Subject: Frame kit for 5-inch racing quadcopters

We are a small maker of racing-drone parts, selling through hobby dealers. Pilots ask them for a bare FPV racing quadcopter frame: an X layout, 240 mm across the motor diagonal, for 127 mm propellers. Buyers fit their own electronics. We expect to sell 500 kits a year.

The kit should weigh no more than 160 g. Without propellers it must fit a case of 230 x 230 x 75 mm at any camera setting. In flight the craft pulls up to 6 g. Each motor pulls up to 10 N and should lift by no more than 1 mm at full thrust.

It must take:
- motors up to 28 mm across, with M3 holes on 16 x 16 or 16 x 19 mm;
- boards on the 30.5 mm M3 pattern, stacked 20 mm high;
- a flight camera 28 mm wide, with M2 side screws, the locking one 9.6 mm above the pivot, tilting 15 to 50 degrees up;
- an action camera of up to 120 g, 38 mm wide, with at least 20 degrees of tilt centred on about 45;
- a battery of up to 190 g, 30 mm thick, under a 20 mm strap;
- a 1/4-36 SMA antenna socket that cannot turn.

Crashes onto grass and concrete are routine, and the motors shake everything. A pilot must be able to change a broken arm at the field without lifting out the boards, and change the flight camera without dismantling the frame. Dealers want few kinds of spares on the shelf.

A kit may cost us 60 euros to make. We cut sheet and machine light alloy ourselves. There is no money for moulds or hardened press tools, and one person packs and assembles.

## Design

**What the flying asks of the frame**

1. **Load cases.** Each arm carries 10 N upward at its motor. At 6 g the battery presses with 0.19 x 9.81 x 6 = 11.2 N, taken as 12 N, and the action camera with 0.12 x 9.81 x 6 = 7 N. Crashes have no set figure, so the parts hit first must be cheap to replace.

**Arms that can be changed at the field**

2. **Four separate arms.** A one-piece X plate saves screws, but one broken limb scraps a plate about 203 mm square and everything must come off it. Separate arms win. They lie between a main plate above and a brace plate below, so each root is held on both faces.

3. **Carbon sheet, 4 mm for the arms.** With a 15 mm shank and 78 mm from motor to outer screw, I = 15 x 4³/12 = 80 mm⁴. At 55 GPa the lift is 10 x 78³/(3 x 55,000 x 80) = 0.36 mm. A 3 mm arm gives 0.85 mm and leaves little for the clamp. Glass laminate at about 20 GPa gives 1.0 mm. Aluminium at 4 mm raises the four arms from about 50 g to 90 g and takes the kit over 160 g. At 3 mm it is light enough, but in a crash it bends for good at about 500 x 22.5/78 = 144 N on the motor, where 4 mm carbon holds to about 600 x 40/78 = 308 N. The other plates are 2 mm carbon.

4. **One arm for all corners.** Two arms lie turned over, so dealers stock one spare and the shop cuts one shape. This serves the 60 euro limit.

5. **Roots that lock together.** Each arm has two M3 screws, only 11 mm apart. With about 450 N of friction at each, an arm alone slips at 450 x 11/82 = 60 N sideways at the motor. So left and right roots butt on the centre line, each with a tongue 5.9 x 5 x 1.9 mm and a socket 6 mm wide and 2.1 mm deep. A side blow then reaches all four screws. The estimate is 240 N, to be tested. The arm still slides out sideways.

**Where battery and boards go**

6. **Battery on top.** Under the frame, a 30 mm pack needs feet of at least 32 mm instead of 10 mm. The height with the platform raised then grows from 64 to 86 mm and misses the case. On top, the pack lies on a deck over the boards, with 3 mm of foam beneath it.

7. **A 22.5 mm bay.** This clears the 20 mm stack by 2.5 mm. The deck spans 94.3 mm between its screws. At its slotted section, 19.2 mm of width remains, and 12 N at mid-span bends it by 12 x 94.3³/(48 x 55,000 x 12.8) = 0.3 mm.

**A nose that holds two cameras**

8. **Metal cage sides, carbon cheeks.** The cage needs M3 threads in its edges, for the deck above and the arm screws below, and a 2 mm sheet cannot hold them. So two 7075-T6 sides carry the threads and a carbon cheek lies on each outer face. The cheeks are 28.2 mm apart for the 28 mm camera.

9. **Thickness from a stock spacer.** An 18 mm standoff between the sides leaves (28.2 - 18)/2 = 5.1 mm for each, with 1.05 mm of wall beside an M3 thread. A 20 mm standoff leaves 0.55 mm of wall. A 15 mm one makes the sides 29% thicker and heavier.

10. **A fork over the nose.** Three sheets at ±0.2 mm each stack to 7.4 to 8.6 mm, so the fork opens 8.65 mm. An M3 x 12 screw clamps the sheets to the cage's foot. The lower jaw is not drawn shut. It catches the cage in a crash.

11. **Platform held by friction.** Two rails turn on hinge screws. A second screw, 27 mm away, passes an arc slot whose ends stop the tilt at 33.5 and 58.5 degrees. With the camera's weight 30 mm from the hinge, 7 N needs 7 x 30/27 = 7.8 N at the slots. One M3 screw drawn to 500 N gives 75 N at a friction of 0.15.

12. **Width set by the propellers.** The platform is 40 mm wide for a 38 mm camera. The rails are 3.6 mm thick, which leaves the front propellers about 3 mm in plan.

**Leads and antenna**

13. The tail support has a gap for the battery lead and a recess where the antenna socket's hexagon rests on a crossbar. Slots in the main plate's tail take cable ties for the receiver and transmitter. Motor leads run along the arms. Carbon conducts, so the stack spacers are nylon.

**Making**

- Ten plates: routed from bought carbon sheet, with the fibres along each arm. Routing needs no tooling at 500 kits. Every inside corner carries a radius or a relief for the cutter.
- Cage sides, rails, tail support: milled from 7075-T6 and anodised. Inside corners suit a 2 mm cutter. Cage sides and rails are symmetrical through their thickness, so one part serves left and right.
- Pad and feet: self-adhesive foam, cut on steel-rule dies.
- Bought: six press nuts, four nylon spacers, one standoff, M3 button screws and M2 cap screws. Screws in metal threads have thread lock.

**Assembly and service**

1. Press the nuts into the main plate. Fix the stack spacers and tail support on top of it with screws from below.
2. Lay the two turned-over arms under the plate, push in the other two until the roots butt, add the brace plate and start its six screws.
3. Screw the platform loosely to its rails. Build the cage aside, because the front arms block a straight driver at the lower cheek screws. The flight camera goes in before the second cheek.
4. Push the forks over the nose and drive the two cage screws.
5. Fit the antenna socket, deck, pad and feet. Square the arms and tighten.

To change an arm, unscrew its motor, take out the arm's two screws, ease the others and slide it out. To change the flight camera, raise the platform, remove one side's hinge and clamp screws, ease the lower screw and swing that cheek forward.

**Check against the brief**

- 240 mm diagonal, X layout: met.
- 127 mm propellers: met. Tips pass each other by 43 mm and the nose by about 3 mm. That second gap is small, and comes from the rails outside the cheeks; whether it stays open under a side load is to be tested.
- Mass, 160 g: met by estimate, at 132 to 141 g depending on the sheet's density; to be weighed.
- Case: met, 203 x 203 x 64 mm with the platform fully raised.
- Motor lift, 1 mm: to be tested. The arm gives 0.36 mm and the clamp adds to it.
- 6 g on deck and platform: met by calculation. The deck sees 12 x 94.3/(4 x 12.8) = 22 MPa of its 600, and the slots hold 75 N against 7.8 N.
- Motor and board patterns, 20 mm stack: met. The arm's slots take hole circles of 15.6 to 19.6 mm, nothing crowds a 28 mm motor, and the 22.5 mm bay takes the stack, spacers included.
- Flight camera: width met. The lock slot covers 15 to 50 degrees; clearance round the body is to be tested.
- Action camera tilt: range met, 25 degrees centred on 46. A raised camera leans back over the deck: a 38 mm cube, set far enough forward to clear the deck, would reach about 35 mm behind the hinge, and the front place for the strap starts at 30 mm. With such a camera the strap goes to the deck's rear place, which has 25.6 mm of straight edge; the camera's room ahead of the battery is to be tested.
- Battery strap: met, with 24.8 mm of straight edge between the deck's lugs.
- Antenna socket: met. The crossbar is 4.1 mm from its axis, and the hexagon's corners reach 4.6 mm.
- Arm change with the boards in place: met, as its screws come out from below.
- Camera change: to be tested. The frame stays together, but the camera's body and lens must pass through the hoop, and the lower screw is level with the arms and needs a ball-end driver.
- Crashes: to be tested. The cage is estimated to yield first at 230 to 370 N a side.
- Vibration: to be tested.
- Few spares: met for arms, cheeks, rails and cage sides.
- 60 euros: not costed. Sheet, machining, bought parts and one person's assembly time must be priced before release. The single arm, shared left and right parts, stock standoff and lack of moulds serve it.

Other trade-offs: only 1.4 mm of carbon remains beside the main plate's tail holes, 1.3 mm behind the deck's rear holes and 0.9 mm beside the platform's screws. Whether these edges hold is for the crash tests to show, and any that tears must be widened. The cage screw must be 12 mm long, because a longer one can bind before it clamps.

design.py (build123d, millimetres) builds the pieces and their assembly, and ends with product, the parts list, where each made piece names the folder of its shop programs. Its other words: bodies: what moves as one, the first standing still; joins: how the copies of a body hold; joints: a tree, each at 0 in the pose drawn; holds_by: the pair that keeps a setting, or hand, or load; stops: copies that meet at the end of a range; order: each copy with the way it comes from, and how far; show: about six seconds of the product at work; carries: the load of its use; yearly: how many are made in a year; spec: the ratings, loads, sizes and flows of such a product; tools: tool points with their payload.

FILE: design.py
"""Frame kit for a 5-inch FPV racing quadcopter, 240 mm X layout. The nose is at +x."""
import math

from build123d import *


def polar(radius, angle, about=(0, 0)):
    return about[0] + radius * math.cos(math.radians(angle)), about[1] + radius * math.sin(math.radians(angle))


def turned(x, y, angle):
    return polar(y, angle + 90, polar(x, angle))


def both_sides(half):
    """A whole outline from its left half. A round on the centre line stands once."""
    return half + [(x, -y, r) for x, y, r in reversed(half) if y]


def left_and_right(x, y):
    return [(x, y), (x, -y)]


# Stock and levels
PLATE_T, ARM_T, RAIL_T, TAIL_T = 2, 4, 3.6, 5
SHEET_TOLERANCE = 0.2  # plus or minus, on the thickness of carbon sheet as it is sold
PAD_T, FOOT_T = 3, 10
BAY_HEIGHT = 22.5
ARM_Z = FOOT_T
BRACE_Z = ARM_Z - PLATE_T
MAIN_Z = ARM_Z + ARM_T
BAY_Z = MAIN_Z + PLATE_T
DECK_Z = BAY_Z + BAY_HEIGHT
PAD_Z = DECK_Z + PLATE_T
EDGE_BREAK = 0.3
RELIEF_R = 1.1  # inside corners, for a 2 mm cutter

# Screw holes
M3, M3_CLEAR, M2, M2_CLEAR = 3, 3.2, 2, 2.4  # the M2 holes let the rails settle on cheeks of any thickness within tolerance
M3_CLOSE = 3.1  # for the eight screws that set the arms
M3_PILOT, M2_PILOT, PILOT_EXTRA = 2.5, 1.6, 0.8  # tap drills, and how far they go past a blind thread
PRESS_NUT_HOLE = 4.2  # takes the 4.5 knurl of an M3 press nut
LEAD_IN = 0.3

# Across the nose: cage side, cheek and rail lie on each other
CAMERA_WIDTH, CAMERA_PLAY = 28, 0.2  # full-size FPV camera, between the cheeks
SPACER_AF, SPACER_L, SPACER_THREAD = 5, 18, 7  # stock M3 hexagon standoff between the chins
CHEEK_Y = (CAMERA_WIDTH + CAMERA_PLAY) / 2
CAGE_T = CHEEK_Y - SPACER_L / 2
CAGE_Y = CHEEK_Y - CAGE_T / 2
RAIL_Y = CHEEK_Y + PLATE_T + RAIL_T / 2
RAIL_FACE_Y = RAIL_Y + RAIL_T / 2

# Hole patterns of the body
INNER_BOLT, OUTER_BOLT = (37, CAGE_Y), (37.6, 22.5)  # at the nose the inner bolt enters the cage's foot
DECK_FRONT_X, TAIL_X, TAIL_Y = 34.3, -60, 11.6
STACK_PITCH = 30.5  # 30.5 x 30.5 M3 flight controller pattern
STACK_HOLES = [(x * STACK_PITCH / 2, y * STACK_PITCH / 2) for x in (1, -1) for y in (1, -1)]
CAGE_BOLTS = left_and_right(*INNER_BOLT)
NUT_BOLTS = left_and_right(*OUTER_BOLT) + left_and_right(-OUTER_BOLT[0], OUTER_BOLT[1]) + left_and_right(-INNER_BOLT[0], INNER_BOLT[1])
TAIL_HOLES = left_and_right(TAIL_X, TAIL_Y)
TAB_HOLES = left_and_right(DECK_FRONT_X, CAGE_Y)

# Outlines run anticlockwise, as the centre and radius (x, y, r) of each round; r < 0 is hollow, r = 0 a corner.

# Main plate and brace plate
LOBE_R = 6.8
NOSE_X = OUTER_BOLT[0] + LOBE_R
WAIST = [(*OUTER_BOLT, LOBE_R), (0, 92.3, -72), (-37.9, 22, 7.4)]
MAIN_OUTLINE = both_sides(WAIST + [(-47.3, 16.6, -2), (-62.2, 13.6, 1)])
MAIN_WINDOWS = [
    both_sides([(29.4, 6.2, 1.5), (23.3, 5.7, 2), (16.6, 0, 1)]),
    both_sides([(-20.4, 2.4, 2), (-21.1, 4.7, 1.2), (-30, 0, 1)]),
    both_sides([(-41.2, 0, 1), (-48.6, 5.3, 1)]),
    both_sides([(-53.9, 5.3, 1), (-58.6, 5.3, 1)]),
]
TIE_SLOT = (4.2, 1.8)
TIE_SLOTS = left_and_right(-47.6, 11.7) + left_and_right(-53.7, 11.7)
BRACE_OUTLINE = both_sides(WAIST)  # its ends are straight
BRACE_WINDOW = both_sides([(9, 0, 2), (4, 5.5, 2), (-4, 5.5, 2), (-9, 0, 2)])  # lightening
DRIVER_HOLE_D = 6  # reaches the stack screws through the brace plate

# Arm: the origin is the motor's axis, +x runs outward along the shank
WHEELBASE = 240
MOTOR_AT = polar(WHEELBASE / 2, 45)
ARM_ANGLE = 47
SHANK_HALF = 7.5
MOTOR_HOLE_D = 7.5
MOTOR_SLOT_W, MOTOR_SLOT_FROM, MOTOR_SLOT_TO = M3_CLEAR, 7.8, 9.8  # takes 16 x 19 and 16 x 16 M3 motor bases
FLARE_R, BEND_R = 24, 20
ROOT_X, ROOT_R = 30.5, 0.5
ROOT_MID, ROOT_HALF = (NOSE_X + ROOT_X) / 2, (NOSE_X - ROOT_X) / 2
# Left and right roots butt on the centre line and interlock. Each has a tongue in one half of its thickness and a socket in the other,
# so it mates with its own copy turned over. The pair takes a knock on all four of its screws, and one arm still slides out sideways
SOCKET_W, SOCKET_L, SOCKET_DEPTH, SOCKET_LEAD = 6, 5.3, 2.1, 1.2
TONGUE_PLAY, TONGUE_L, TONGUE_R = 0.1, 5, 1.5
TONGUE_W = SOCKET_W - TONGUE_PLAY
BEND_V = -SHANK_HALF - BEND_R
BEND_U = (NOSE_X + BEND_R - MOTOR_AT[0] - turned(0, BEND_V, ARM_ANGLE)[0]) / polar(1, ARM_ANGLE)[0]  # the root's outer edge is flush with the nose


def on_arm(x, y):
    """A place on the frame, as the front left arm has it."""
    return turned(x - MOTOR_AT[0], y - MOTOR_AT[1], -ARM_ANGLE)


def on_root(half):
    """The rounds of the root's end, from one half of them: the origin is the middle of the butt face, +x runs out along the tongue."""
    rounds = both_sides(half)
    return [(*on_arm(ROOT_MID + y, -x), r) for x, y, r in rounds[len(half):] + rounds[:len(half)]]


ROOT_END = on_root([(TONGUE_L - TONGUE_R, TONGUE_W / 2 - TONGUE_R, TONGUE_R), (RELIEF_R, TONGUE_W / 2 + RELIEF_R, -RELIEF_R), (-ROOT_R, ROOT_HALF - ROOT_R, ROOT_R)])
SOCKET_OUTLINE = on_root([  # it runs on over the tongue, and thins that
    (TONGUE_L, SOCKET_W / 2 + SOCKET_LEAD, SOCKET_LEAD), (SOCKET_LEAD, SOCKET_W / 2 + 2 * SOCKET_LEAD, 0), (-SOCKET_LEAD, SOCKET_W / 2, 0),
    (TONGUE_R - SOCKET_L, SOCKET_W / 2 - TONGUE_R, TONGUE_R)])
MOTOR_PAD = [(-7.6, 0, 23), (7.7, 7.5, 6), (-0.2, 14.1, -3.6), (-7.1, 7.8, 5), (-25.5, SHANK_HALF + FLARE_R, -FLARE_R)]
ARM_OUTLINE = [
    *MOTOR_PAD,
    (-70.5, SHANK_HALF - BEND_R, BEND_R),
    *ROOT_END,
    (BEND_U, BEND_V, -BEND_R),
    *both_sides(MOTOR_PAD)[len(MOTOR_PAD):],
]
ARM_HOLES = [on_arm(*INNER_BOLT), on_arm(*OUTER_BOLT)]

# Foot
FOOT_FROM_MOTOR = 24
FOOT_OUTLINE = both_sides([(8.5, 4.2, 1.5), (5.5, 4.2, 1.5), (3, 4.7, -1), (-3, 4.7, -1), (-5.5, 4.2, 1.5), (-8.5, 4.2, 1.5)])

# Deck and battery pad; slots are (x, y, length, width)
DECK_OUTLINE = both_sides([
    (28.3, 3.9, -2), (36.2, 9.8, 1.2), (36.2, 13.6, 1.2), (31.2, 16.9, -2), (25.6, 18, 2), (15.6, 18, 2), (11.8, 19.4, -2),
    (-13, 19.4, -2), (-16.6, 17.2, 2), (-21.4, 17.2, 2), (-25, 19.4, -2), (-50.6, 19.4, -2), (-53.6, 16.7, 2), (-60.9, 13, 2),
    (-60.9, 9.5, 2), (-63.7, 5.5, -2)])
PAD_OUTLINE = both_sides([
    (26.1, 8.6, -1.5), (29.8, 12.2, 0.8), (29.8, 13, 0.8), (29.5, 15.7, -1.2), (25.4, 18.3, 1), (15.6, 17.8, 1.5), (12, 18.7, -2),
    (-13.5, 18.7, -2), (-16.6, 17, 1.5), (-21.4, 17, 1.5), (-24.5, 18.7, -2), (-55.7, 16.1, 0.6), (-59.1, 10.9, -2.8), (-60.4, 7.5, 0.6)])
DECK_SLOTS = [(-2.7, 7, 41.5, 7.8), (-2.7, -7, 41.5, 7.8), (-42.5, 0, 26.5, 8.2), (-42.5, 8.9, 19, 3.4), (-42.5, -8.9, 19, 3.4)]

# Platform hinge: x and z on the frame
HINGE = (41.5, 37.5)
PLATFORM_ANGLE, TILT_TRAVEL, CLAMP_RADIUS = 33.5, 25, 27
CROWN = polar(CLAMP_RADIUS, PLATFORM_ANGLE, HINGE)
CHIN = (49, 9.8)
LUG_R, CROWN_R = 3.4, 3.7


def on_slope(along, above):
    """A place on the rail, as the frame has it with the platform down."""
    return polar(above, PLATFORM_ANGLE + 90, polar(along, PLATFORM_ANGLE, HINGE))


# Cage side: an open hoop with a fork over the nose of the three sheets. The cage screw bears on the brace plate and clamps the sheets
# to the foot. Screw and heel take a landing on the chin, the jaw catches the cage in a crash, and the fork's back takes a blow on the nose.
HOOP_CENTRE, HOOP_R, HOOP_DEPTH = (66.5, 33), 18.7, 4.2
JAW_T, TAB_T, TIP_R, HEEL_X = 2, 3.2, 0.6, 33.9
FORK_PLAY = 3 * SHEET_TOLERANCE + 0.05  # passes the thickest plates with any spare arm
NOSE_PLAY = 0.05  # at the fork's back: no more than the screw has in its holes
FORK_X = NOSE_X + NOSE_PLAY
JAW_TOP = BRACE_Z - FORK_PLAY
JAW_Z = JAW_TOP - JAW_T
JAW_X = INNER_BOLT[0] + 3.3  # the jaw ends ahead of the screw's head
FOOT_THREAD = 6  # the screw stays clear of the thread's run-out on the thinnest sheets
CAGE_OUTLINE = [
    (47.6, 6.1, 2), (65.8, 16.1, 10), (*HOOP_CENTRE, HOOP_R), (*CROWN, CROWN_R),  # outside of the hoop
    (68.3, 42.2, -6), (*HOOP_CENTRE, HOOP_DEPTH - HOOP_R), (65.4, 16.2, -6), (57.9, 18.4, -9),  # inside of the hoop
    (46.4, 21, 2.5), (50.1, 28, -5), (*HINGE, LUG_R),  # post
    (*on_slope(1.7, 2.1), 1), (*on_slope(-1.2, 2.1), 1),  # flat top of the hinge lug
    (37.4, DECK_Z + RELIEF_R, -RELIEF_R), (32.2, DECK_Z - TIP_R, TIP_R), (32.2, DECK_Z - TAB_T + TIP_R, TIP_R),  # deck tab
    (36.9, DECK_Z - TAB_T - 1.6, -1.6), (36, 27, -2.5), (HEEL_X + 1, 23.4, 1), (HEEL_X + TIP_R, BAY_Z + TIP_R, TIP_R),  # foot
    (FORK_X, BAY_Z, 0), (FORK_X, JAW_TOP, 0),
    (JAW_X + TIP_R, JAW_TOP - TIP_R, TIP_R), (JAW_X + TIP_R, JAW_Z + TIP_R, TIP_R), (43.9, JAW_Z - 2, -2),  # jaw
]
RELIEF_IN = 0.7
FORK_RELIEFS = [(FORK_X - RELIEF_IN, BAY_Z - RELIEF_IN), (FORK_X, JAW_TOP + RELIEF_R)]  # clear the plates' edges and leave the jaw's root whole

# Camera cheek; the slots lie about the pivot, turned by SLOT_ANGLE. To change the camera on the built frame, the platform is raised,
# one side's hinge and clamp screws come out, and that cheek swings forward on its chin screw, eased with a ball-end driver.
CHEEK_OUTLINE = [
    (*CHIN, 4), (66.3, 11, 3.2), (74, 46.7, 3), (*CROWN, CROWN_R), (*on_slope(22.3, 2.1), -1.2), (*on_slope(4.2, 2.1), -1.2),
    (*HINGE, LUG_R), (44.6, 33.3, -1.5), (50.9, 16.2, -1.3)]
CAMERA_PIVOT, PIVOT_D = (62.4, 29.2), 2.8
SLOT_ANGLE, LOCK_SLOT_R, CAMERA_SLOT_W, CAMERA_SLOT_L = 29, 9.6, 2.3, 7.3  # for the camera's M2 side screws
CAMERA_SLOTS = [(-2.7, -6.5), (-2.7, -10.5)]

# Rail and platform: the rail's origin is the hinge, +x runs up the slope
# Hinge and clamp screws are slackened to tilt it; drawn tight, they squeeze each rail against its cheek.
SEAT_HEIGHT = LUG_R - PLATE_T
PLATFORM_MID, PLATFORM_L, PLATFORM_SCREW_PITCH, SEAT_PLAY = 13.2, 18.6, 13, 0.4
PLATFORM_HALF = 20
RAIL_OUTLINE = [
    (0, 0, LUG_R), (18.2, -LUG_R - 4, -4), (*polar(CLAMP_RADIUS, -TILT_TRAVEL), LUG_R),
    (0, 0, CLAMP_RADIUS + LUG_R), (CLAMP_RADIUS, 0, LUG_R)]
RAIL_HOLES = [PLATFORM_MID - PLATFORM_SCREW_PITCH / 2, PLATFORM_MID + PLATFORM_SCREW_PITCH / 2]
PLATFORM_HOLES = [(x - PLATFORM_MID, y) for x in RAIL_HOLES for y in (RAIL_Y, -RAIL_Y)]
CORNER_R = 0.8
PLATFORM_QUARTER = [
    (12.6, 6.1, -CORNER_R), (12.8, 7.4, 0.4), (12.8, 8.1, 0.4),  # horn
    (PLATFORM_L / 2 + CORNER_R, 9.3, -CORNER_R), (PLATFORM_L / 2 - 0.5, PLATFORM_HALF - 0.5, 0.5)]
PLATFORM_OUTLINE = both_sides(PLATFORM_QUARTER + [(-x, y, r) for x, y, r in reversed(PLATFORM_QUARTER)])
SIDE_WINDOW = [(0, 4.6, CORNER_R), (4.7, 12.5, CORNER_R), (-4.7, 12.5, CORNER_R)]
END_WINDOW = [(5.3, 0, CORNER_R), (8.3, -5, CORNER_R), (8.3, 5, CORNER_R)]

# Tail support, seen from behind: x to the right, y up from the main plate, z rearward
LEG_IN, LEG_OUT, BAR_LOW, BAR_HIGH, WEB_T, WEB_EDGE = 8.2, 14.5, 8.6, 13.2, 2, -2.3
# Seat for a 1/4-36 SMA bulkhead socket. Its hexagon collar lies in the recess with a flat on the crossbar, which keeps it from turning.
# Its 10.2 mm lock washer and its nut go on the flat inner face, where a spanner or a socket wrench reaches them before the deck goes on.
ANTENNA_D, SMA_AF, SMA_PLAY = 6.5, 8, 0.1
ANTENNA_AT = (2.5, BAR_HIGH + SMA_PLAY + SMA_AF / 2)  # the web closes over the hole
LEG_THREAD = 7
GAP_R = 1.6
TAIL_OUTLINE = [
    (LEG_OUT, 0, 0), (LEG_OUT, BAY_HEIGHT, 0), (WEB_EDGE, BAY_HEIGHT, 0),
    (WEB_EDGE - GAP_R, BAR_HIGH + GAP_R, -GAP_R), (GAP_R - LEG_IN, BAR_HIGH + GAP_R, -GAP_R),  # way for the battery lead
    (-LEG_IN, BAY_HEIGHT, 0), (-LEG_OUT, BAY_HEIGHT, 0), (-LEG_OUT, 0, 0), (-LEG_IN, 0, 0),
    (-LEG_IN, BAR_LOW, 0), (LEG_IN, BAR_LOW, 0), (LEG_IN, 0, 0)]
TAIL_RELIEFS = [(side * (LEG_IN - 1), BAR_LOW - 0.4) for side in (1, -1)]

# Bought parts; screw heads are diameter, height and key
BUTTON_HEAD, CAP_HEAD = (5.7, 1.65, 2), (3.8, 2, 1.5)  # ISO 7380 M3, ISO 4762 M2
PLATFORM_SCREW_L = 6
NUT_D, NUT_H, NUT_SHANK = 6.3, 1.5, 1.8  # the shank's knurl bites 0.15 a side into the plate, and is drawn at the hole's size
STANDOFF_AF, STANDOFF_H, STUD_L, STANDOFF_THREAD = 5.5, 6, 6, 5


def profile(rounds):
    """The sketch inside an outline: its rounds, joined by their common tangents."""
    runs = []
    for (xa, ya, ra), (xb, yb, rb) in zip(rounds, rounds[1:] + rounds[:1]):
        lean = math.asin(round((ra - rb) / math.hypot(xb - xa, yb - ya), 9))
        outward = math.degrees(math.atan2(yb - ya, xb - xa) + lean) - 90
        runs.append((polar(ra, outward, (xa, ya)), polar(rb, outward, (xb, yb)), outward))
    with BuildSketch() as sketch:
        with BuildLine():
            for (_, _, radius), (_, arrive, before), (leave, end, _) in zip(rounds, runs[-1:] + runs, runs):
                if radius:
                    TangentArc(arrive, leave, tangent=polar(1, before + 90))
                if math.dist(leave, end) > 1e-6:
                    Line(leave, end)
        make_face()
    return sketch.sketch


def end_faces_edges(part):
    faces = part.faces().sort_by(Axis.Z)
    return faces[0].outer_wire().edges() + faces[-1].outer_wire().edges()


def make_arm():
    with BuildPart() as arm:
        with BuildSketch():
            add(profile(ARM_OUTLINE))
            with PolarLocations((MOTOR_SLOT_FROM + MOTOR_SLOT_TO) / 2, 4, start_angle=45):
                SlotCenterToCenter(MOTOR_SLOT_TO - MOTOR_SLOT_FROM, MOTOR_SLOT_W, mode=Mode.SUBTRACT)
        extrude(amount=ARM_T)
        with BuildSketch(Plane.XY.offset(ARM_T)):
            add(profile(SOCKET_OUTLINE))
        extrude(amount=-SOCKET_DEPTH, mode=Mode.SUBTRACT)
        Hole(MOTOR_HOLE_D / 2)
        with Locations(*ARM_HOLES):
            Hole(M3_CLOSE / 2)
    return arm.part


def make_main_plate():
    with BuildPart() as plate:
        with BuildSketch():
            add(profile(MAIN_OUTLINE))
            for window in MAIN_WINDOWS:
                add(profile(window), mode=Mode.SUBTRACT)
            with Locations(*TIE_SLOTS):
                SlotOverall(*TIE_SLOT, mode=Mode.SUBTRACT)
        extrude(amount=PLATE_T)
        with Locations(*NUT_BOLTS):
            Hole(PRESS_NUT_HOLE / 2)
        with Locations(*CAGE_BOLTS):
            Hole(M3_CLOSE / 2)
        with Locations(*STACK_HOLES, *TAIL_HOLES):
            Hole(M3_CLEAR / 2)
    return plate.part


def make_brace_plate():
    with BuildPart() as plate:
        with BuildSketch():
            add(profile(BRACE_OUTLINE))
            add(profile(BRACE_WINDOW), mode=Mode.SUBTRACT)
        extrude(amount=PLATE_T)
        with Locations(*NUT_BOLTS, *CAGE_BOLTS):
            Hole(M3_CLOSE / 2)
        with Locations(*STACK_HOLES):
            Hole(DRIVER_HOLE_D / 2)
    return plate.part


def slotted(outline):
    with BuildSketch() as sketch:
        add(profile(outline))
        for x, y, length, width in DECK_SLOTS:
            with Locations((x, y)):
                SlotOverall(length, width, mode=Mode.SUBTRACT)
    return sketch.sketch


def make_deck():
    with BuildPart() as deck:
        extrude(slotted(DECK_OUTLINE), amount=PLATE_T)
        with Locations(*TAB_HOLES, *TAIL_HOLES):
            Hole(M3_CLEAR / 2)
    return deck.part


def make_battery_pad():
    with BuildPart() as pad:
        extrude(slotted(PAD_OUTLINE), amount=PAD_T)
    return pad.part


def make_foot():
    with BuildPart() as foot:
        extrude(profile(FOOT_OUTLINE), amount=FOOT_T)
    return foot.part


def make_cheek():
    with BuildPart() as cheek:
        with BuildSketch():
            add(profile(CHEEK_OUTLINE))
            SlotArc(CenterArc(CAMERA_PIVOT, LOCK_SLOT_R, SLOT_ANGLE, 180, mode=Mode.PRIVATE), CAMERA_SLOT_W, mode=Mode.SUBTRACT)
            with Locations(Location(CAMERA_PIVOT, SLOT_ANGLE)), Locations(*CAMERA_SLOTS):
                SlotOverall(CAMERA_SLOT_L, CAMERA_SLOT_W, mode=Mode.SUBTRACT)
        extrude(amount=PLATE_T)
        with Locations(CAMERA_PIVOT):
            Hole(PIVOT_D / 2)
        with Locations(HINGE, CROWN, CHIN):
            Hole(M3_CLEAR / 2)
    return cheek.part


def make_platform():
    with BuildPart() as platform:
        with BuildSketch():
            add(profile(PLATFORM_OUTLINE))
            with PolarLocations(0, 2):
                add([profile(SIDE_WINDOW), profile(END_WINDOW)], mode=Mode.SUBTRACT)
        extrude(amount=PLATE_T)
        with Locations(*PLATFORM_HOLES):
            Hole(M2_CLEAR / 2)
    return platform.part


def cage_sketch():
    with BuildSketch() as sketch:
        add(profile(CAGE_OUTLINE))
        with Locations(*FORK_RELIEFS):
            Circle(RELIEF_R, mode=Mode.SUBTRACT)
    return sketch.sketch


def make_cage_side():
    with BuildPart() as cage:
        extrude(cage_sketch(), amount=CAGE_T / 2, both=True)
        chamfer(end_faces_edges(cage.part), EDGE_BREAK)
        for side in (1, -1):
            with Locations(Plane((0, 0, side * CAGE_T / 2), x_dir=(1, 0, 0), z_dir=(0, 0, side))):
                with Locations((HINGE[0], side * HINGE[1]), (CROWN[0], side * CROWN[1])):
                    CounterSinkHole(M3 / 2, M3 / 2 + LEAD_IN, CAGE_T, 90)
                with Locations((CHIN[0], side * CHIN[1])):
                    CounterSinkHole(M3_CLEAR / 2, M3_CLEAR / 2 + LEAD_IN, CAGE_T, 90)
        with Locations(Plane((DECK_FRONT_X, DECK_Z, 0), z_dir=(0, 1, 0))):
            CounterSinkHole(M3 / 2, M3 / 2 + LEAD_IN, TAB_T + 1, 90)
        with Locations(Plane((INNER_BOLT[0], BAY_Z, 0), z_dir=(0, -1, 0))):
            CounterSinkHole(M3 / 2, M3 / 2 + LEAD_IN, FOOT_THREAD, 90)
            Hole(M3_PILOT / 2, FOOT_THREAD + PILOT_EXTRA)
    return cage.part


def rail_sketch():
    with BuildSketch() as sketch:
        add(profile(RAIL_OUTLINE))
        SlotArc(CenterArc((0, 0), CLAMP_RADIUS, -TILT_TRAVEL, TILT_TRAVEL, mode=Mode.PRIVATE), M3_CLEAR, mode=Mode.SUBTRACT)
    return sketch.sketch


def make_rail():
    with BuildPart() as rail:
        extrude(rail_sketch(), amount=RAIL_T / 2, both=True)
        chamfer(end_faces_edges(rail.part), EDGE_BREAK)
        with Locations((PLATFORM_MID, LUG_R)):
            Box(PLATFORM_L + SEAT_PLAY, 2 * PLATE_T, RAIL_T, mode=Mode.SUBTRACT)
        for side in (1, -1):
            with Locations(Plane((0, 0, side * RAIL_T / 2), z_dir=(0, 0, side))):
                CounterSinkHole(M3_CLEAR / 2, M3_CLEAR / 2 + LEAD_IN, RAIL_T, 90)
        with Locations(*[Plane((x, SEAT_HEIGHT, 0), z_dir=(0, 1, 0)) for x in RAIL_HOLES]):
            CounterSinkHole(M2 / 2, M2 / 2 + LEAD_IN, SEAT_HEIGHT + LUG_R + 1, 90)
    return rail.part


def tail_sketch():
    with BuildSketch() as sketch:
        add(profile(TAIL_OUTLINE))
        with Locations(*TAIL_RELIEFS):
            Circle(RELIEF_R, mode=Mode.SUBTRACT)
    return sketch.sketch


def tail_recess():
    """Room for the antenna socket's collar, between the legs and above the crossbar."""
    with BuildSketch() as sketch:
        with Locations((0, BAR_HIGH)):
            RectangleRounded(2 * LEG_IN, BAY_HEIGHT, GAP_R, align=(Align.CENTER, Align.MIN))
    return sketch.sketch


def make_tail_support():
    with BuildPart() as support:
        extrude(tail_sketch(), amount=TAIL_T)
        with BuildSketch(Plane.XY.offset(WEB_T)):
            add(tail_recess())
        extrude(amount=TAIL_T, mode=Mode.SUBTRACT)
        with Locations(ANTENNA_AT):
            Hole(ANTENNA_D / 2)
        for y, way in ((0, -1), (BAY_HEIGHT, 1)):
            with Locations(*[Plane((x, y, TAIL_T / 2), z_dir=(0, way, 0)) for x in (TAIL_Y, -TAIL_Y)]):
                CounterSinkHole(M3 / 2, M3 / 2 + LEAD_IN, LEG_THREAD, 90)
                Hole(M3_PILOT / 2, LEG_THREAD + PILOT_EXTRA)
    return support.part


def make_cross_spacer():
    with BuildPart() as spacer:
        with BuildSketch():
            RegularPolygon(SPACER_AF / 2, 6, major_radius=False)
        extrude(amount=SPACER_L / 2, both=True)
        Hole(M3_PILOT / 2)
        with Locations(*[Plane((0, 0, side * SPACER_L / 2), z_dir=(0, 0, side)) for side in (1, -1)]):
            CounterSinkHole(M3 / 2, M3 / 2 + LEAD_IN, SPACER_THREAD, 90)
    return spacer.part


def make_button_screw(length):
    d, (head_d, head_h, key) = M3, BUTTON_HEAD
    rim, tip = 0.15 * head_h, 0.12 * d
    with BuildPart() as screw:
        with BuildSketch(Plane.XZ):
            with BuildLine():
                Polyline((0.62 * key, head_h), (0, head_h), (0, -length), (d / 2 - tip, -length), (d / 2, tip - length), (d / 2, 0), (head_d / 2, 0), (head_d / 2, rim))
                RadiusArc((head_d / 2, rim), (0.62 * key, head_h), -0.55 * head_d)
            make_face()
        revolve(axis=Axis.Z)
        with BuildSketch(Plane.XY.offset(head_h)):
            RegularPolygon(key / 2, 6, major_radius=False)
        extrude(amount=-0.65 * head_h, mode=Mode.SUBTRACT)
    return screw.part


def make_platform_screw():
    head_d, head_h, key = CAP_HEAD
    with BuildPart() as screw:
        Cylinder(head_d / 2, head_h, align=(Align.CENTER, Align.CENTER, Align.MIN))
        Cylinder(M2 / 2, PLATFORM_SCREW_L, align=(Align.CENTER, Align.CENTER, Align.MAX))
        chamfer(end_faces_edges(screw.part), 0.1 * M2)
        with BuildSketch(Plane.XY.offset(head_h)):
            RegularPolygon(key / 2, 6, major_radius=False)
        extrude(amount=-head_h / 2, mode=Mode.SUBTRACT)
    return screw.part


def make_press_nut():
    with BuildPart() as nut:
        Cylinder(NUT_D / 2, NUT_H, align=(Align.CENTER, Align.CENTER, Align.MIN))
        chamfer(nut.edges().sort_by(Axis.Z)[-1], EDGE_BREAK)
        Cylinder(PRESS_NUT_HOLE / 2, NUT_SHANK, align=(Align.CENTER, Align.CENTER, Align.MAX))
        with Locations((0, 0, NUT_H)):
            CounterSinkHole(M3 / 2, M3 / 2 + LEAD_IN, NUT_H + NUT_SHANK, 90)
    return nut.part


def make_stack_spacer():
    with BuildPart() as spacer:
        with BuildSketch():
            RegularPolygon(STANDOFF_AF / 2, 6, major_radius=False)
        extrude(amount=STANDOFF_H)
        Cylinder(M3 / 2, STANDOFF_H + STUD_L, align=(Align.CENTER, Align.CENTER, Align.MIN))
        chamfer(spacer.edges().sort_by(Axis.Z)[-1], LEAD_IN)
        Hole(M3 / 2, STANDOFF_THREAD)
    return spacer.part


# Places. Left comes first in each pair.
SIDES = (1, -1)
UPSIDE_DOWN = Rot(180, 0, 0)
STAND_UP = Rot(90, 0, 0)
SLOPE = Pos(HINGE[0], 0, HINGE[1]) * Rot(0, -PLATFORM_ANGLE, 0)
CORNERS = [(1, 1), (1, -1), (-1, 1), (-1, -1)]


def at_motor(fore, side, z):
    return Location(Plane((fore * MOTOR_AT[0], side * MOTOR_AT[1], z), x_dir=(fore * polar(1, ARM_ANGLE)[0], side * polar(1, ARM_ANGLE)[1], 0), z_dir=(0, 0, 1)))


def arm_place(fore, side):
    """One arm serves all four corners: two of them lie turned over."""
    return at_motor(fore, side, ARM_Z) if fore == side else at_motor(fore, side, MAIN_Z) * UPSIDE_DOWN


def from_side(at, y, side):
    return Pos(at[0], side * y, at[1]) * Rot(-90 * side, 0, 0)


if __name__ == "__main__":
    arm, foot, cage_side, cheek, rail = make_arm(), make_foot(), make_cage_side(), make_cheek(), make_rail()
    press_nut, stack_spacer, m2_screw = make_press_nut(), make_stack_spacer(), make_platform_screw()
    m3 = {length: make_button_screw(length) for length in (5, 6, 8, 10, 12)}
    assembly = Compound(children=[
        Pos(0, 0, MAIN_Z) * make_main_plate(),  # Main plate-1
        Pos(0, 0, BRACE_Z) * make_brace_plate(),  # Brace plate-1
        *[arm_place(*corner) * arm for corner in CORNERS],  # Arm
        *[at_motor(*corner, 0) * Pos(-FOOT_FROM_MOTOR, 0) * foot for corner in CORNERS],  # Foot
        Pos(0, 0, DECK_Z) * make_deck(),  # Deck-1
        Pos(0, 0, PAD_Z) * make_battery_pad(),  # Battery pad-1
        Pos(TAIL_X + TAIL_T / 2, 0, BAY_Z) * Rot(0, 0, -90) * STAND_UP * make_tail_support(),  # Tail support-1
        *[Pos(0, side * CAGE_Y, 0) * STAND_UP * cage_side for side in SIDES],  # Cage side
        *[Pos(0, side * (CHEEK_Y + PLATE_T / 2) + PLATE_T / 2, 0) * STAND_UP * cheek for side in SIDES],  # Cheek
        Pos(CHIN[0], 0, CHIN[1]) * STAND_UP * make_cross_spacer(),  # Cross spacer-1
        *[SLOPE * Pos(0, side * RAIL_Y, 0) * STAND_UP * rail for side in SIDES],  # Rail
        SLOPE * Pos(PLATFORM_MID, 0, SEAT_HEIGHT) * make_platform(),  # Platform-1
        *[Pos(x, y, BAY_Z) * press_nut for x, y in NUT_BOLTS],  # Press nut
        *[Pos(x, y, BAY_Z) * stack_spacer for x, y in STACK_HOLES],  # Stack spacer
        *[Pos(x, y, MAIN_Z) * UPSIDE_DOWN * m3[6] for x, y in STACK_HOLES],  # Stack screw
        *[Pos(x, y, BRACE_Z) * UPSIDE_DOWN * m3[10] for x, y in NUT_BOLTS],  # Arm screw
        *[Pos(x, y, BRACE_Z) * UPSIDE_DOWN * m3[12] for x, y in CAGE_BOLTS],  # Cage screw
        *[Pos(x, y, MAIN_Z) * UPSIDE_DOWN * m3[8] for x, y in TAIL_HOLES],  # Tail screw
        *[Pos(x, y, PAD_Z) * m3[8] for x, y in TAIL_HOLES],  # Rear deck screw
        *[Pos(x, y, PAD_Z) * m3[5] for x, y in TAB_HOLES],  # Front deck screw
        *[from_side(CHIN, CHEEK_Y + PLATE_T, side) * m3[12] for side in SIDES],  # Cheek screw
        *[from_side(HINGE, RAIL_FACE_Y, side) * m3[10] for side in SIDES],  # Hinge screw
        *[from_side(CROWN, RAIL_FACE_Y, side) * m3[10] for side in SIDES],  # Clamp screw
        *[SLOPE * Pos(PLATFORM_MID + x, y, LUG_R) * m2_screw for x, y in PLATFORM_HOLES],  # Platform screw
    ])


def copies(name, count):
    return [f"{name}-{n + 1}" for n in range(count)]


def tapped(start, end):
    return {"male": False, "d": M3, "pitch": 0.5, "from": [0, 0, start], "to": [0, 0, end]}


def screw(length, locked=True):
    """The motors shake the frame: every screw in a metal thread has a locking patch, which bears being reset."""
    return {"bought": f"ISO7380 M3x{length}" + " with thread lock" * locked, "finish": "blackened steel"}


UP, DOWN, AHEAD, LEFT, RIGHT = [0, 0, 1], [0, 0, -1], [1, 0, 0], [0, 1, 0], [0, -1, 0]
OFF_SLOPE = [polar(1, PLATFORM_ANGLE + 90)[0], 0, polar(1, PLATFORM_ANGLE + 90)[1]]
CARBON_SHEET = "carbon fibre laminate, T300 3K twill, matt"  # bought in for all ten plates; their sections need its 55 GPa and 600 MPa
LAMINATE = "phenolic laminate"
ALLOY = "aluminium 7075-T6"
CARBON = {"stock": CARBON_SHEET, "material": LAMINATE, "finish": "#3c3d40 plastic"}
RED_ALLOY = {"material": ALLOY, "finish": "#d81e2a anodised"}
FOAM = {"material": "foam", "finish": "black foam"}

# The kit is sold without motors, boards, camera or battery: it has no drives, supply or cables.
# Propellers of 127 mm pass each other by 43 mm, and the rails by 3 mm.
product = {
    "name": "FPV racing quadcopter frame, 240 mm",
    "yearly": 500,
    "pieces": {
        "Main plate": {"folder": "main_plate", **CARBON},
        "Brace plate": {"folder": "brace_plate", **CARBON},
        "Arm": {"folder": "arm", **CARBON},
        "Deck": {"folder": "deck", **CARBON},
        "Cheek": {"folder": "cheek", **CARBON},
        "Platform": {"folder": "platform", **CARBON},
        "Cage side": {"folder": "cage_side", **RED_ALLOY},
        "Rail": {"folder": "rail", **RED_ALLOY},
        "Tail support": {"folder": "tail_support", **RED_ALLOY},
        "Battery pad": {"folder": "battery_pad", **FOAM},
        "Foot": {"folder": "foot", **FOAM},
        "Cross spacer": {"bought": f"aluminium hexagon standoff M3 x {SPACER_L}, {SPACER_AF} across flats, female-female", "material": "aluminium 6061-T6",
                         "finish": RED_ALLOY["finish"], "grams": 0.8, "threads": [tapped(end * SPACER_L / 2, end * (SPACER_L / 2 - SPACER_THREAD)) for end in (1, -1)]},
        "Press nut": {"bought": "knurled press nut M3 for laminate, flange 6.3 x 1.5, knurl 4.5 x 1.8", "material": "free-cutting steel 11SMnPb30",
                      "finish": "zinc steel", "grams": 0.4, "threads": [tapped(NUT_H, -NUT_SHANK)]},
        "Stack spacer": {"bought": "nylon hexagon standoff M3 x 6 + 6, male-female", "material": "PA6", "finish": "black plastic", "grams": 0.2,
                         "threads": [tapped(0, STANDOFF_THREAD)]},  # the stud has an M3 thread too, free for the buyer's boards and nuts
        "Stack screw": screw(6, locked=False),  # 4 mm deep in nylon, which grips it; that thread outlasts the spacer's own stud
        "Arm screw": screw(10),
        "Cage screw": screw(12),
        "Tail screw": screw(8),
        "Rear deck screw": screw(8),
        "Front deck screw": screw(5),
        "Cheek screw": screw(12),
        "Hinge screw": screw(10),
        "Clamp screw": screw(10),
        "Platform screw": {"bought": f"ISO4762 M2x{PLATFORM_SCREW_L} with thread lock", "finish": "blackened steel"},
    },
    "bodies": {"frame": ["Main plate-1"], "platform": ["Platform-1", *copies("Rail", 2), *copies("Platform screw", 4)]},
    "joins": [
        *[[nut, "Main plate-1", "press"] for nut in copies("Press nut", 6)],
        # Feet and pad are self-adhesive, and peel off to be renewed
        *[[pad, limb, "glue"] for pad, limb in zip(copies("Foot", 4), copies("Arm", 4))],
        ["Battery pad-1", "Deck-1", "glue"],
    ],
    "joints": [{"name": "platform tilt", "type": "hinge", "on": "frame", "moves": "platform", "at": [HINGE[0], 0, HINGE[1]], "axis": RIGHT,
                "range": [0, TILT_TRAVEL], "holds_by": ["Clamp screw-2", "Rail-2"]}],
    "stops": [{"joint": "platform tilt", "at": at, "between": ["Rail-2", "Clamp screw-2"]} for at in (0, TILT_TRAVEL)],
    "order": [
        {"put": ["Main plate-1"]},
        {"put": copies("Press nut", 6), "from": UP, "travel": 10},
        {"put": copies("Stack spacer", 4), "from": UP, "travel": 10},
        {"put": copies("Stack screw", 4), "from": DOWN, "travel": 15},
        {"put": ["Tail support-1"], "from": UP, "travel": 15},
        {"put": copies("Tail screw", 2), "from": DOWN, "travel": 15},
        *[{"put": [limb], "from": DOWN, "travel": 15} for limb in ("Arm-2", "Arm-3")],  # the two that lie turned over
        {"put": ["Arm-1"], "from": LEFT, "travel": 15},  # pushed home until the roots butt
        {"put": ["Arm-4"], "from": RIGHT, "travel": 15},
        {"put": ["Brace plate-1"], "from": DOWN, "travel": 15},
        {"put": copies("Arm screw", 6), "from": DOWN, "travel": 20},
        {"group": "camera mount", "steps": [
            {"put": ["Platform-1"]},
            {"put": copies("Rail", 2), "from": [-v for v in OFF_SLOPE], "travel": 20},
            {"put": copies("Platform screw", 4), "from": OFF_SLOPE, "travel": 15}]},  # drawn tight only once the rails lie on the cheeks
        {"group": "cage", "steps": [  # built aside, where a straight driver reaches all its screws
            {"put": ["Cross spacer-1"]},  # held by its flats
            {"put": ["Cage side-1"], "from": LEFT, "travel": 15},
            {"put": ["Cheek-1"], "from": LEFT, "travel": 15},
            {"put": ["Cheek screw-1"], "from": LEFT, "travel": 20},
            {"put": ["Cage side-2"], "from": RIGHT, "travel": 15},
            {"put": ["Cheek-2"], "from": RIGHT, "travel": 15},  # the buyer's camera goes in through the hoop before this cheek
            {"put": ["Cheek screw-2"], "from": RIGHT, "travel": 20},
            {"put": ["@camera mount"], "from": OFF_SLOPE, "travel": 35},
            {"put": ["Hinge screw-1", "Clamp screw-1"], "from": LEFT, "travel": 20},
            {"put": ["Hinge screw-2", "Clamp screw-2"], "from": RIGHT, "travel": 20}]},
        {"put": ["@cage"], "from": AHEAD, "travel": 35},
        {"put": copies("Cage screw", 2), "from": DOWN, "travel": 25},
        {"put": ["Deck-1"], "from": UP, "travel": 30},
        {"put": copies("Front deck screw", 2) + copies("Rear deck screw", 2), "from": UP, "travel": 25},
        {"put": ["Battery pad-1"], "from": UP, "travel": 25},
        {"put": copies("Foot", 4), "from": DOWN, "travel": 15},
    ],
    "show": [
        {"move": {"platform tilt": TILT_TRAVEL}, "seconds": 2},
        {"move": {"platform tilt": 8}, "seconds": 1.5},
        {"move": {"platform tilt": 16}, "seconds": 1},
        {"move": {"platform tilt": 0}, "seconds": 1.5},
    ],
    "tools": [{"on": "Platform-1", "at": [on_slope(PLATFORM_MID, LUG_R)[0], 0, on_slope(PLATFORM_MID, LUG_R)[1]], "payload_kg": 0.12}],
    "carries": [{"on": ["Battery pad-1"], "newtons": 12}, {"on": ["Platform-1"], "newtons": 7}],  # 190 g pack and 120 g action camera, at 6 g
    "spec": {"grams": 132, "mates": [["Main plate-1", f"holes {STACK_PITCH}"]],
             "loads": [{"on": limb, "newtons": 10, "way": UP, "at": [fore * MOTOR_AT[0], side * MOTOR_AT[1], MAIN_Z]}  # full thrust of a 2306 motor
                       for limb, (fore, side) in zip(copies("Arm", 4), CORNERS)]},
}
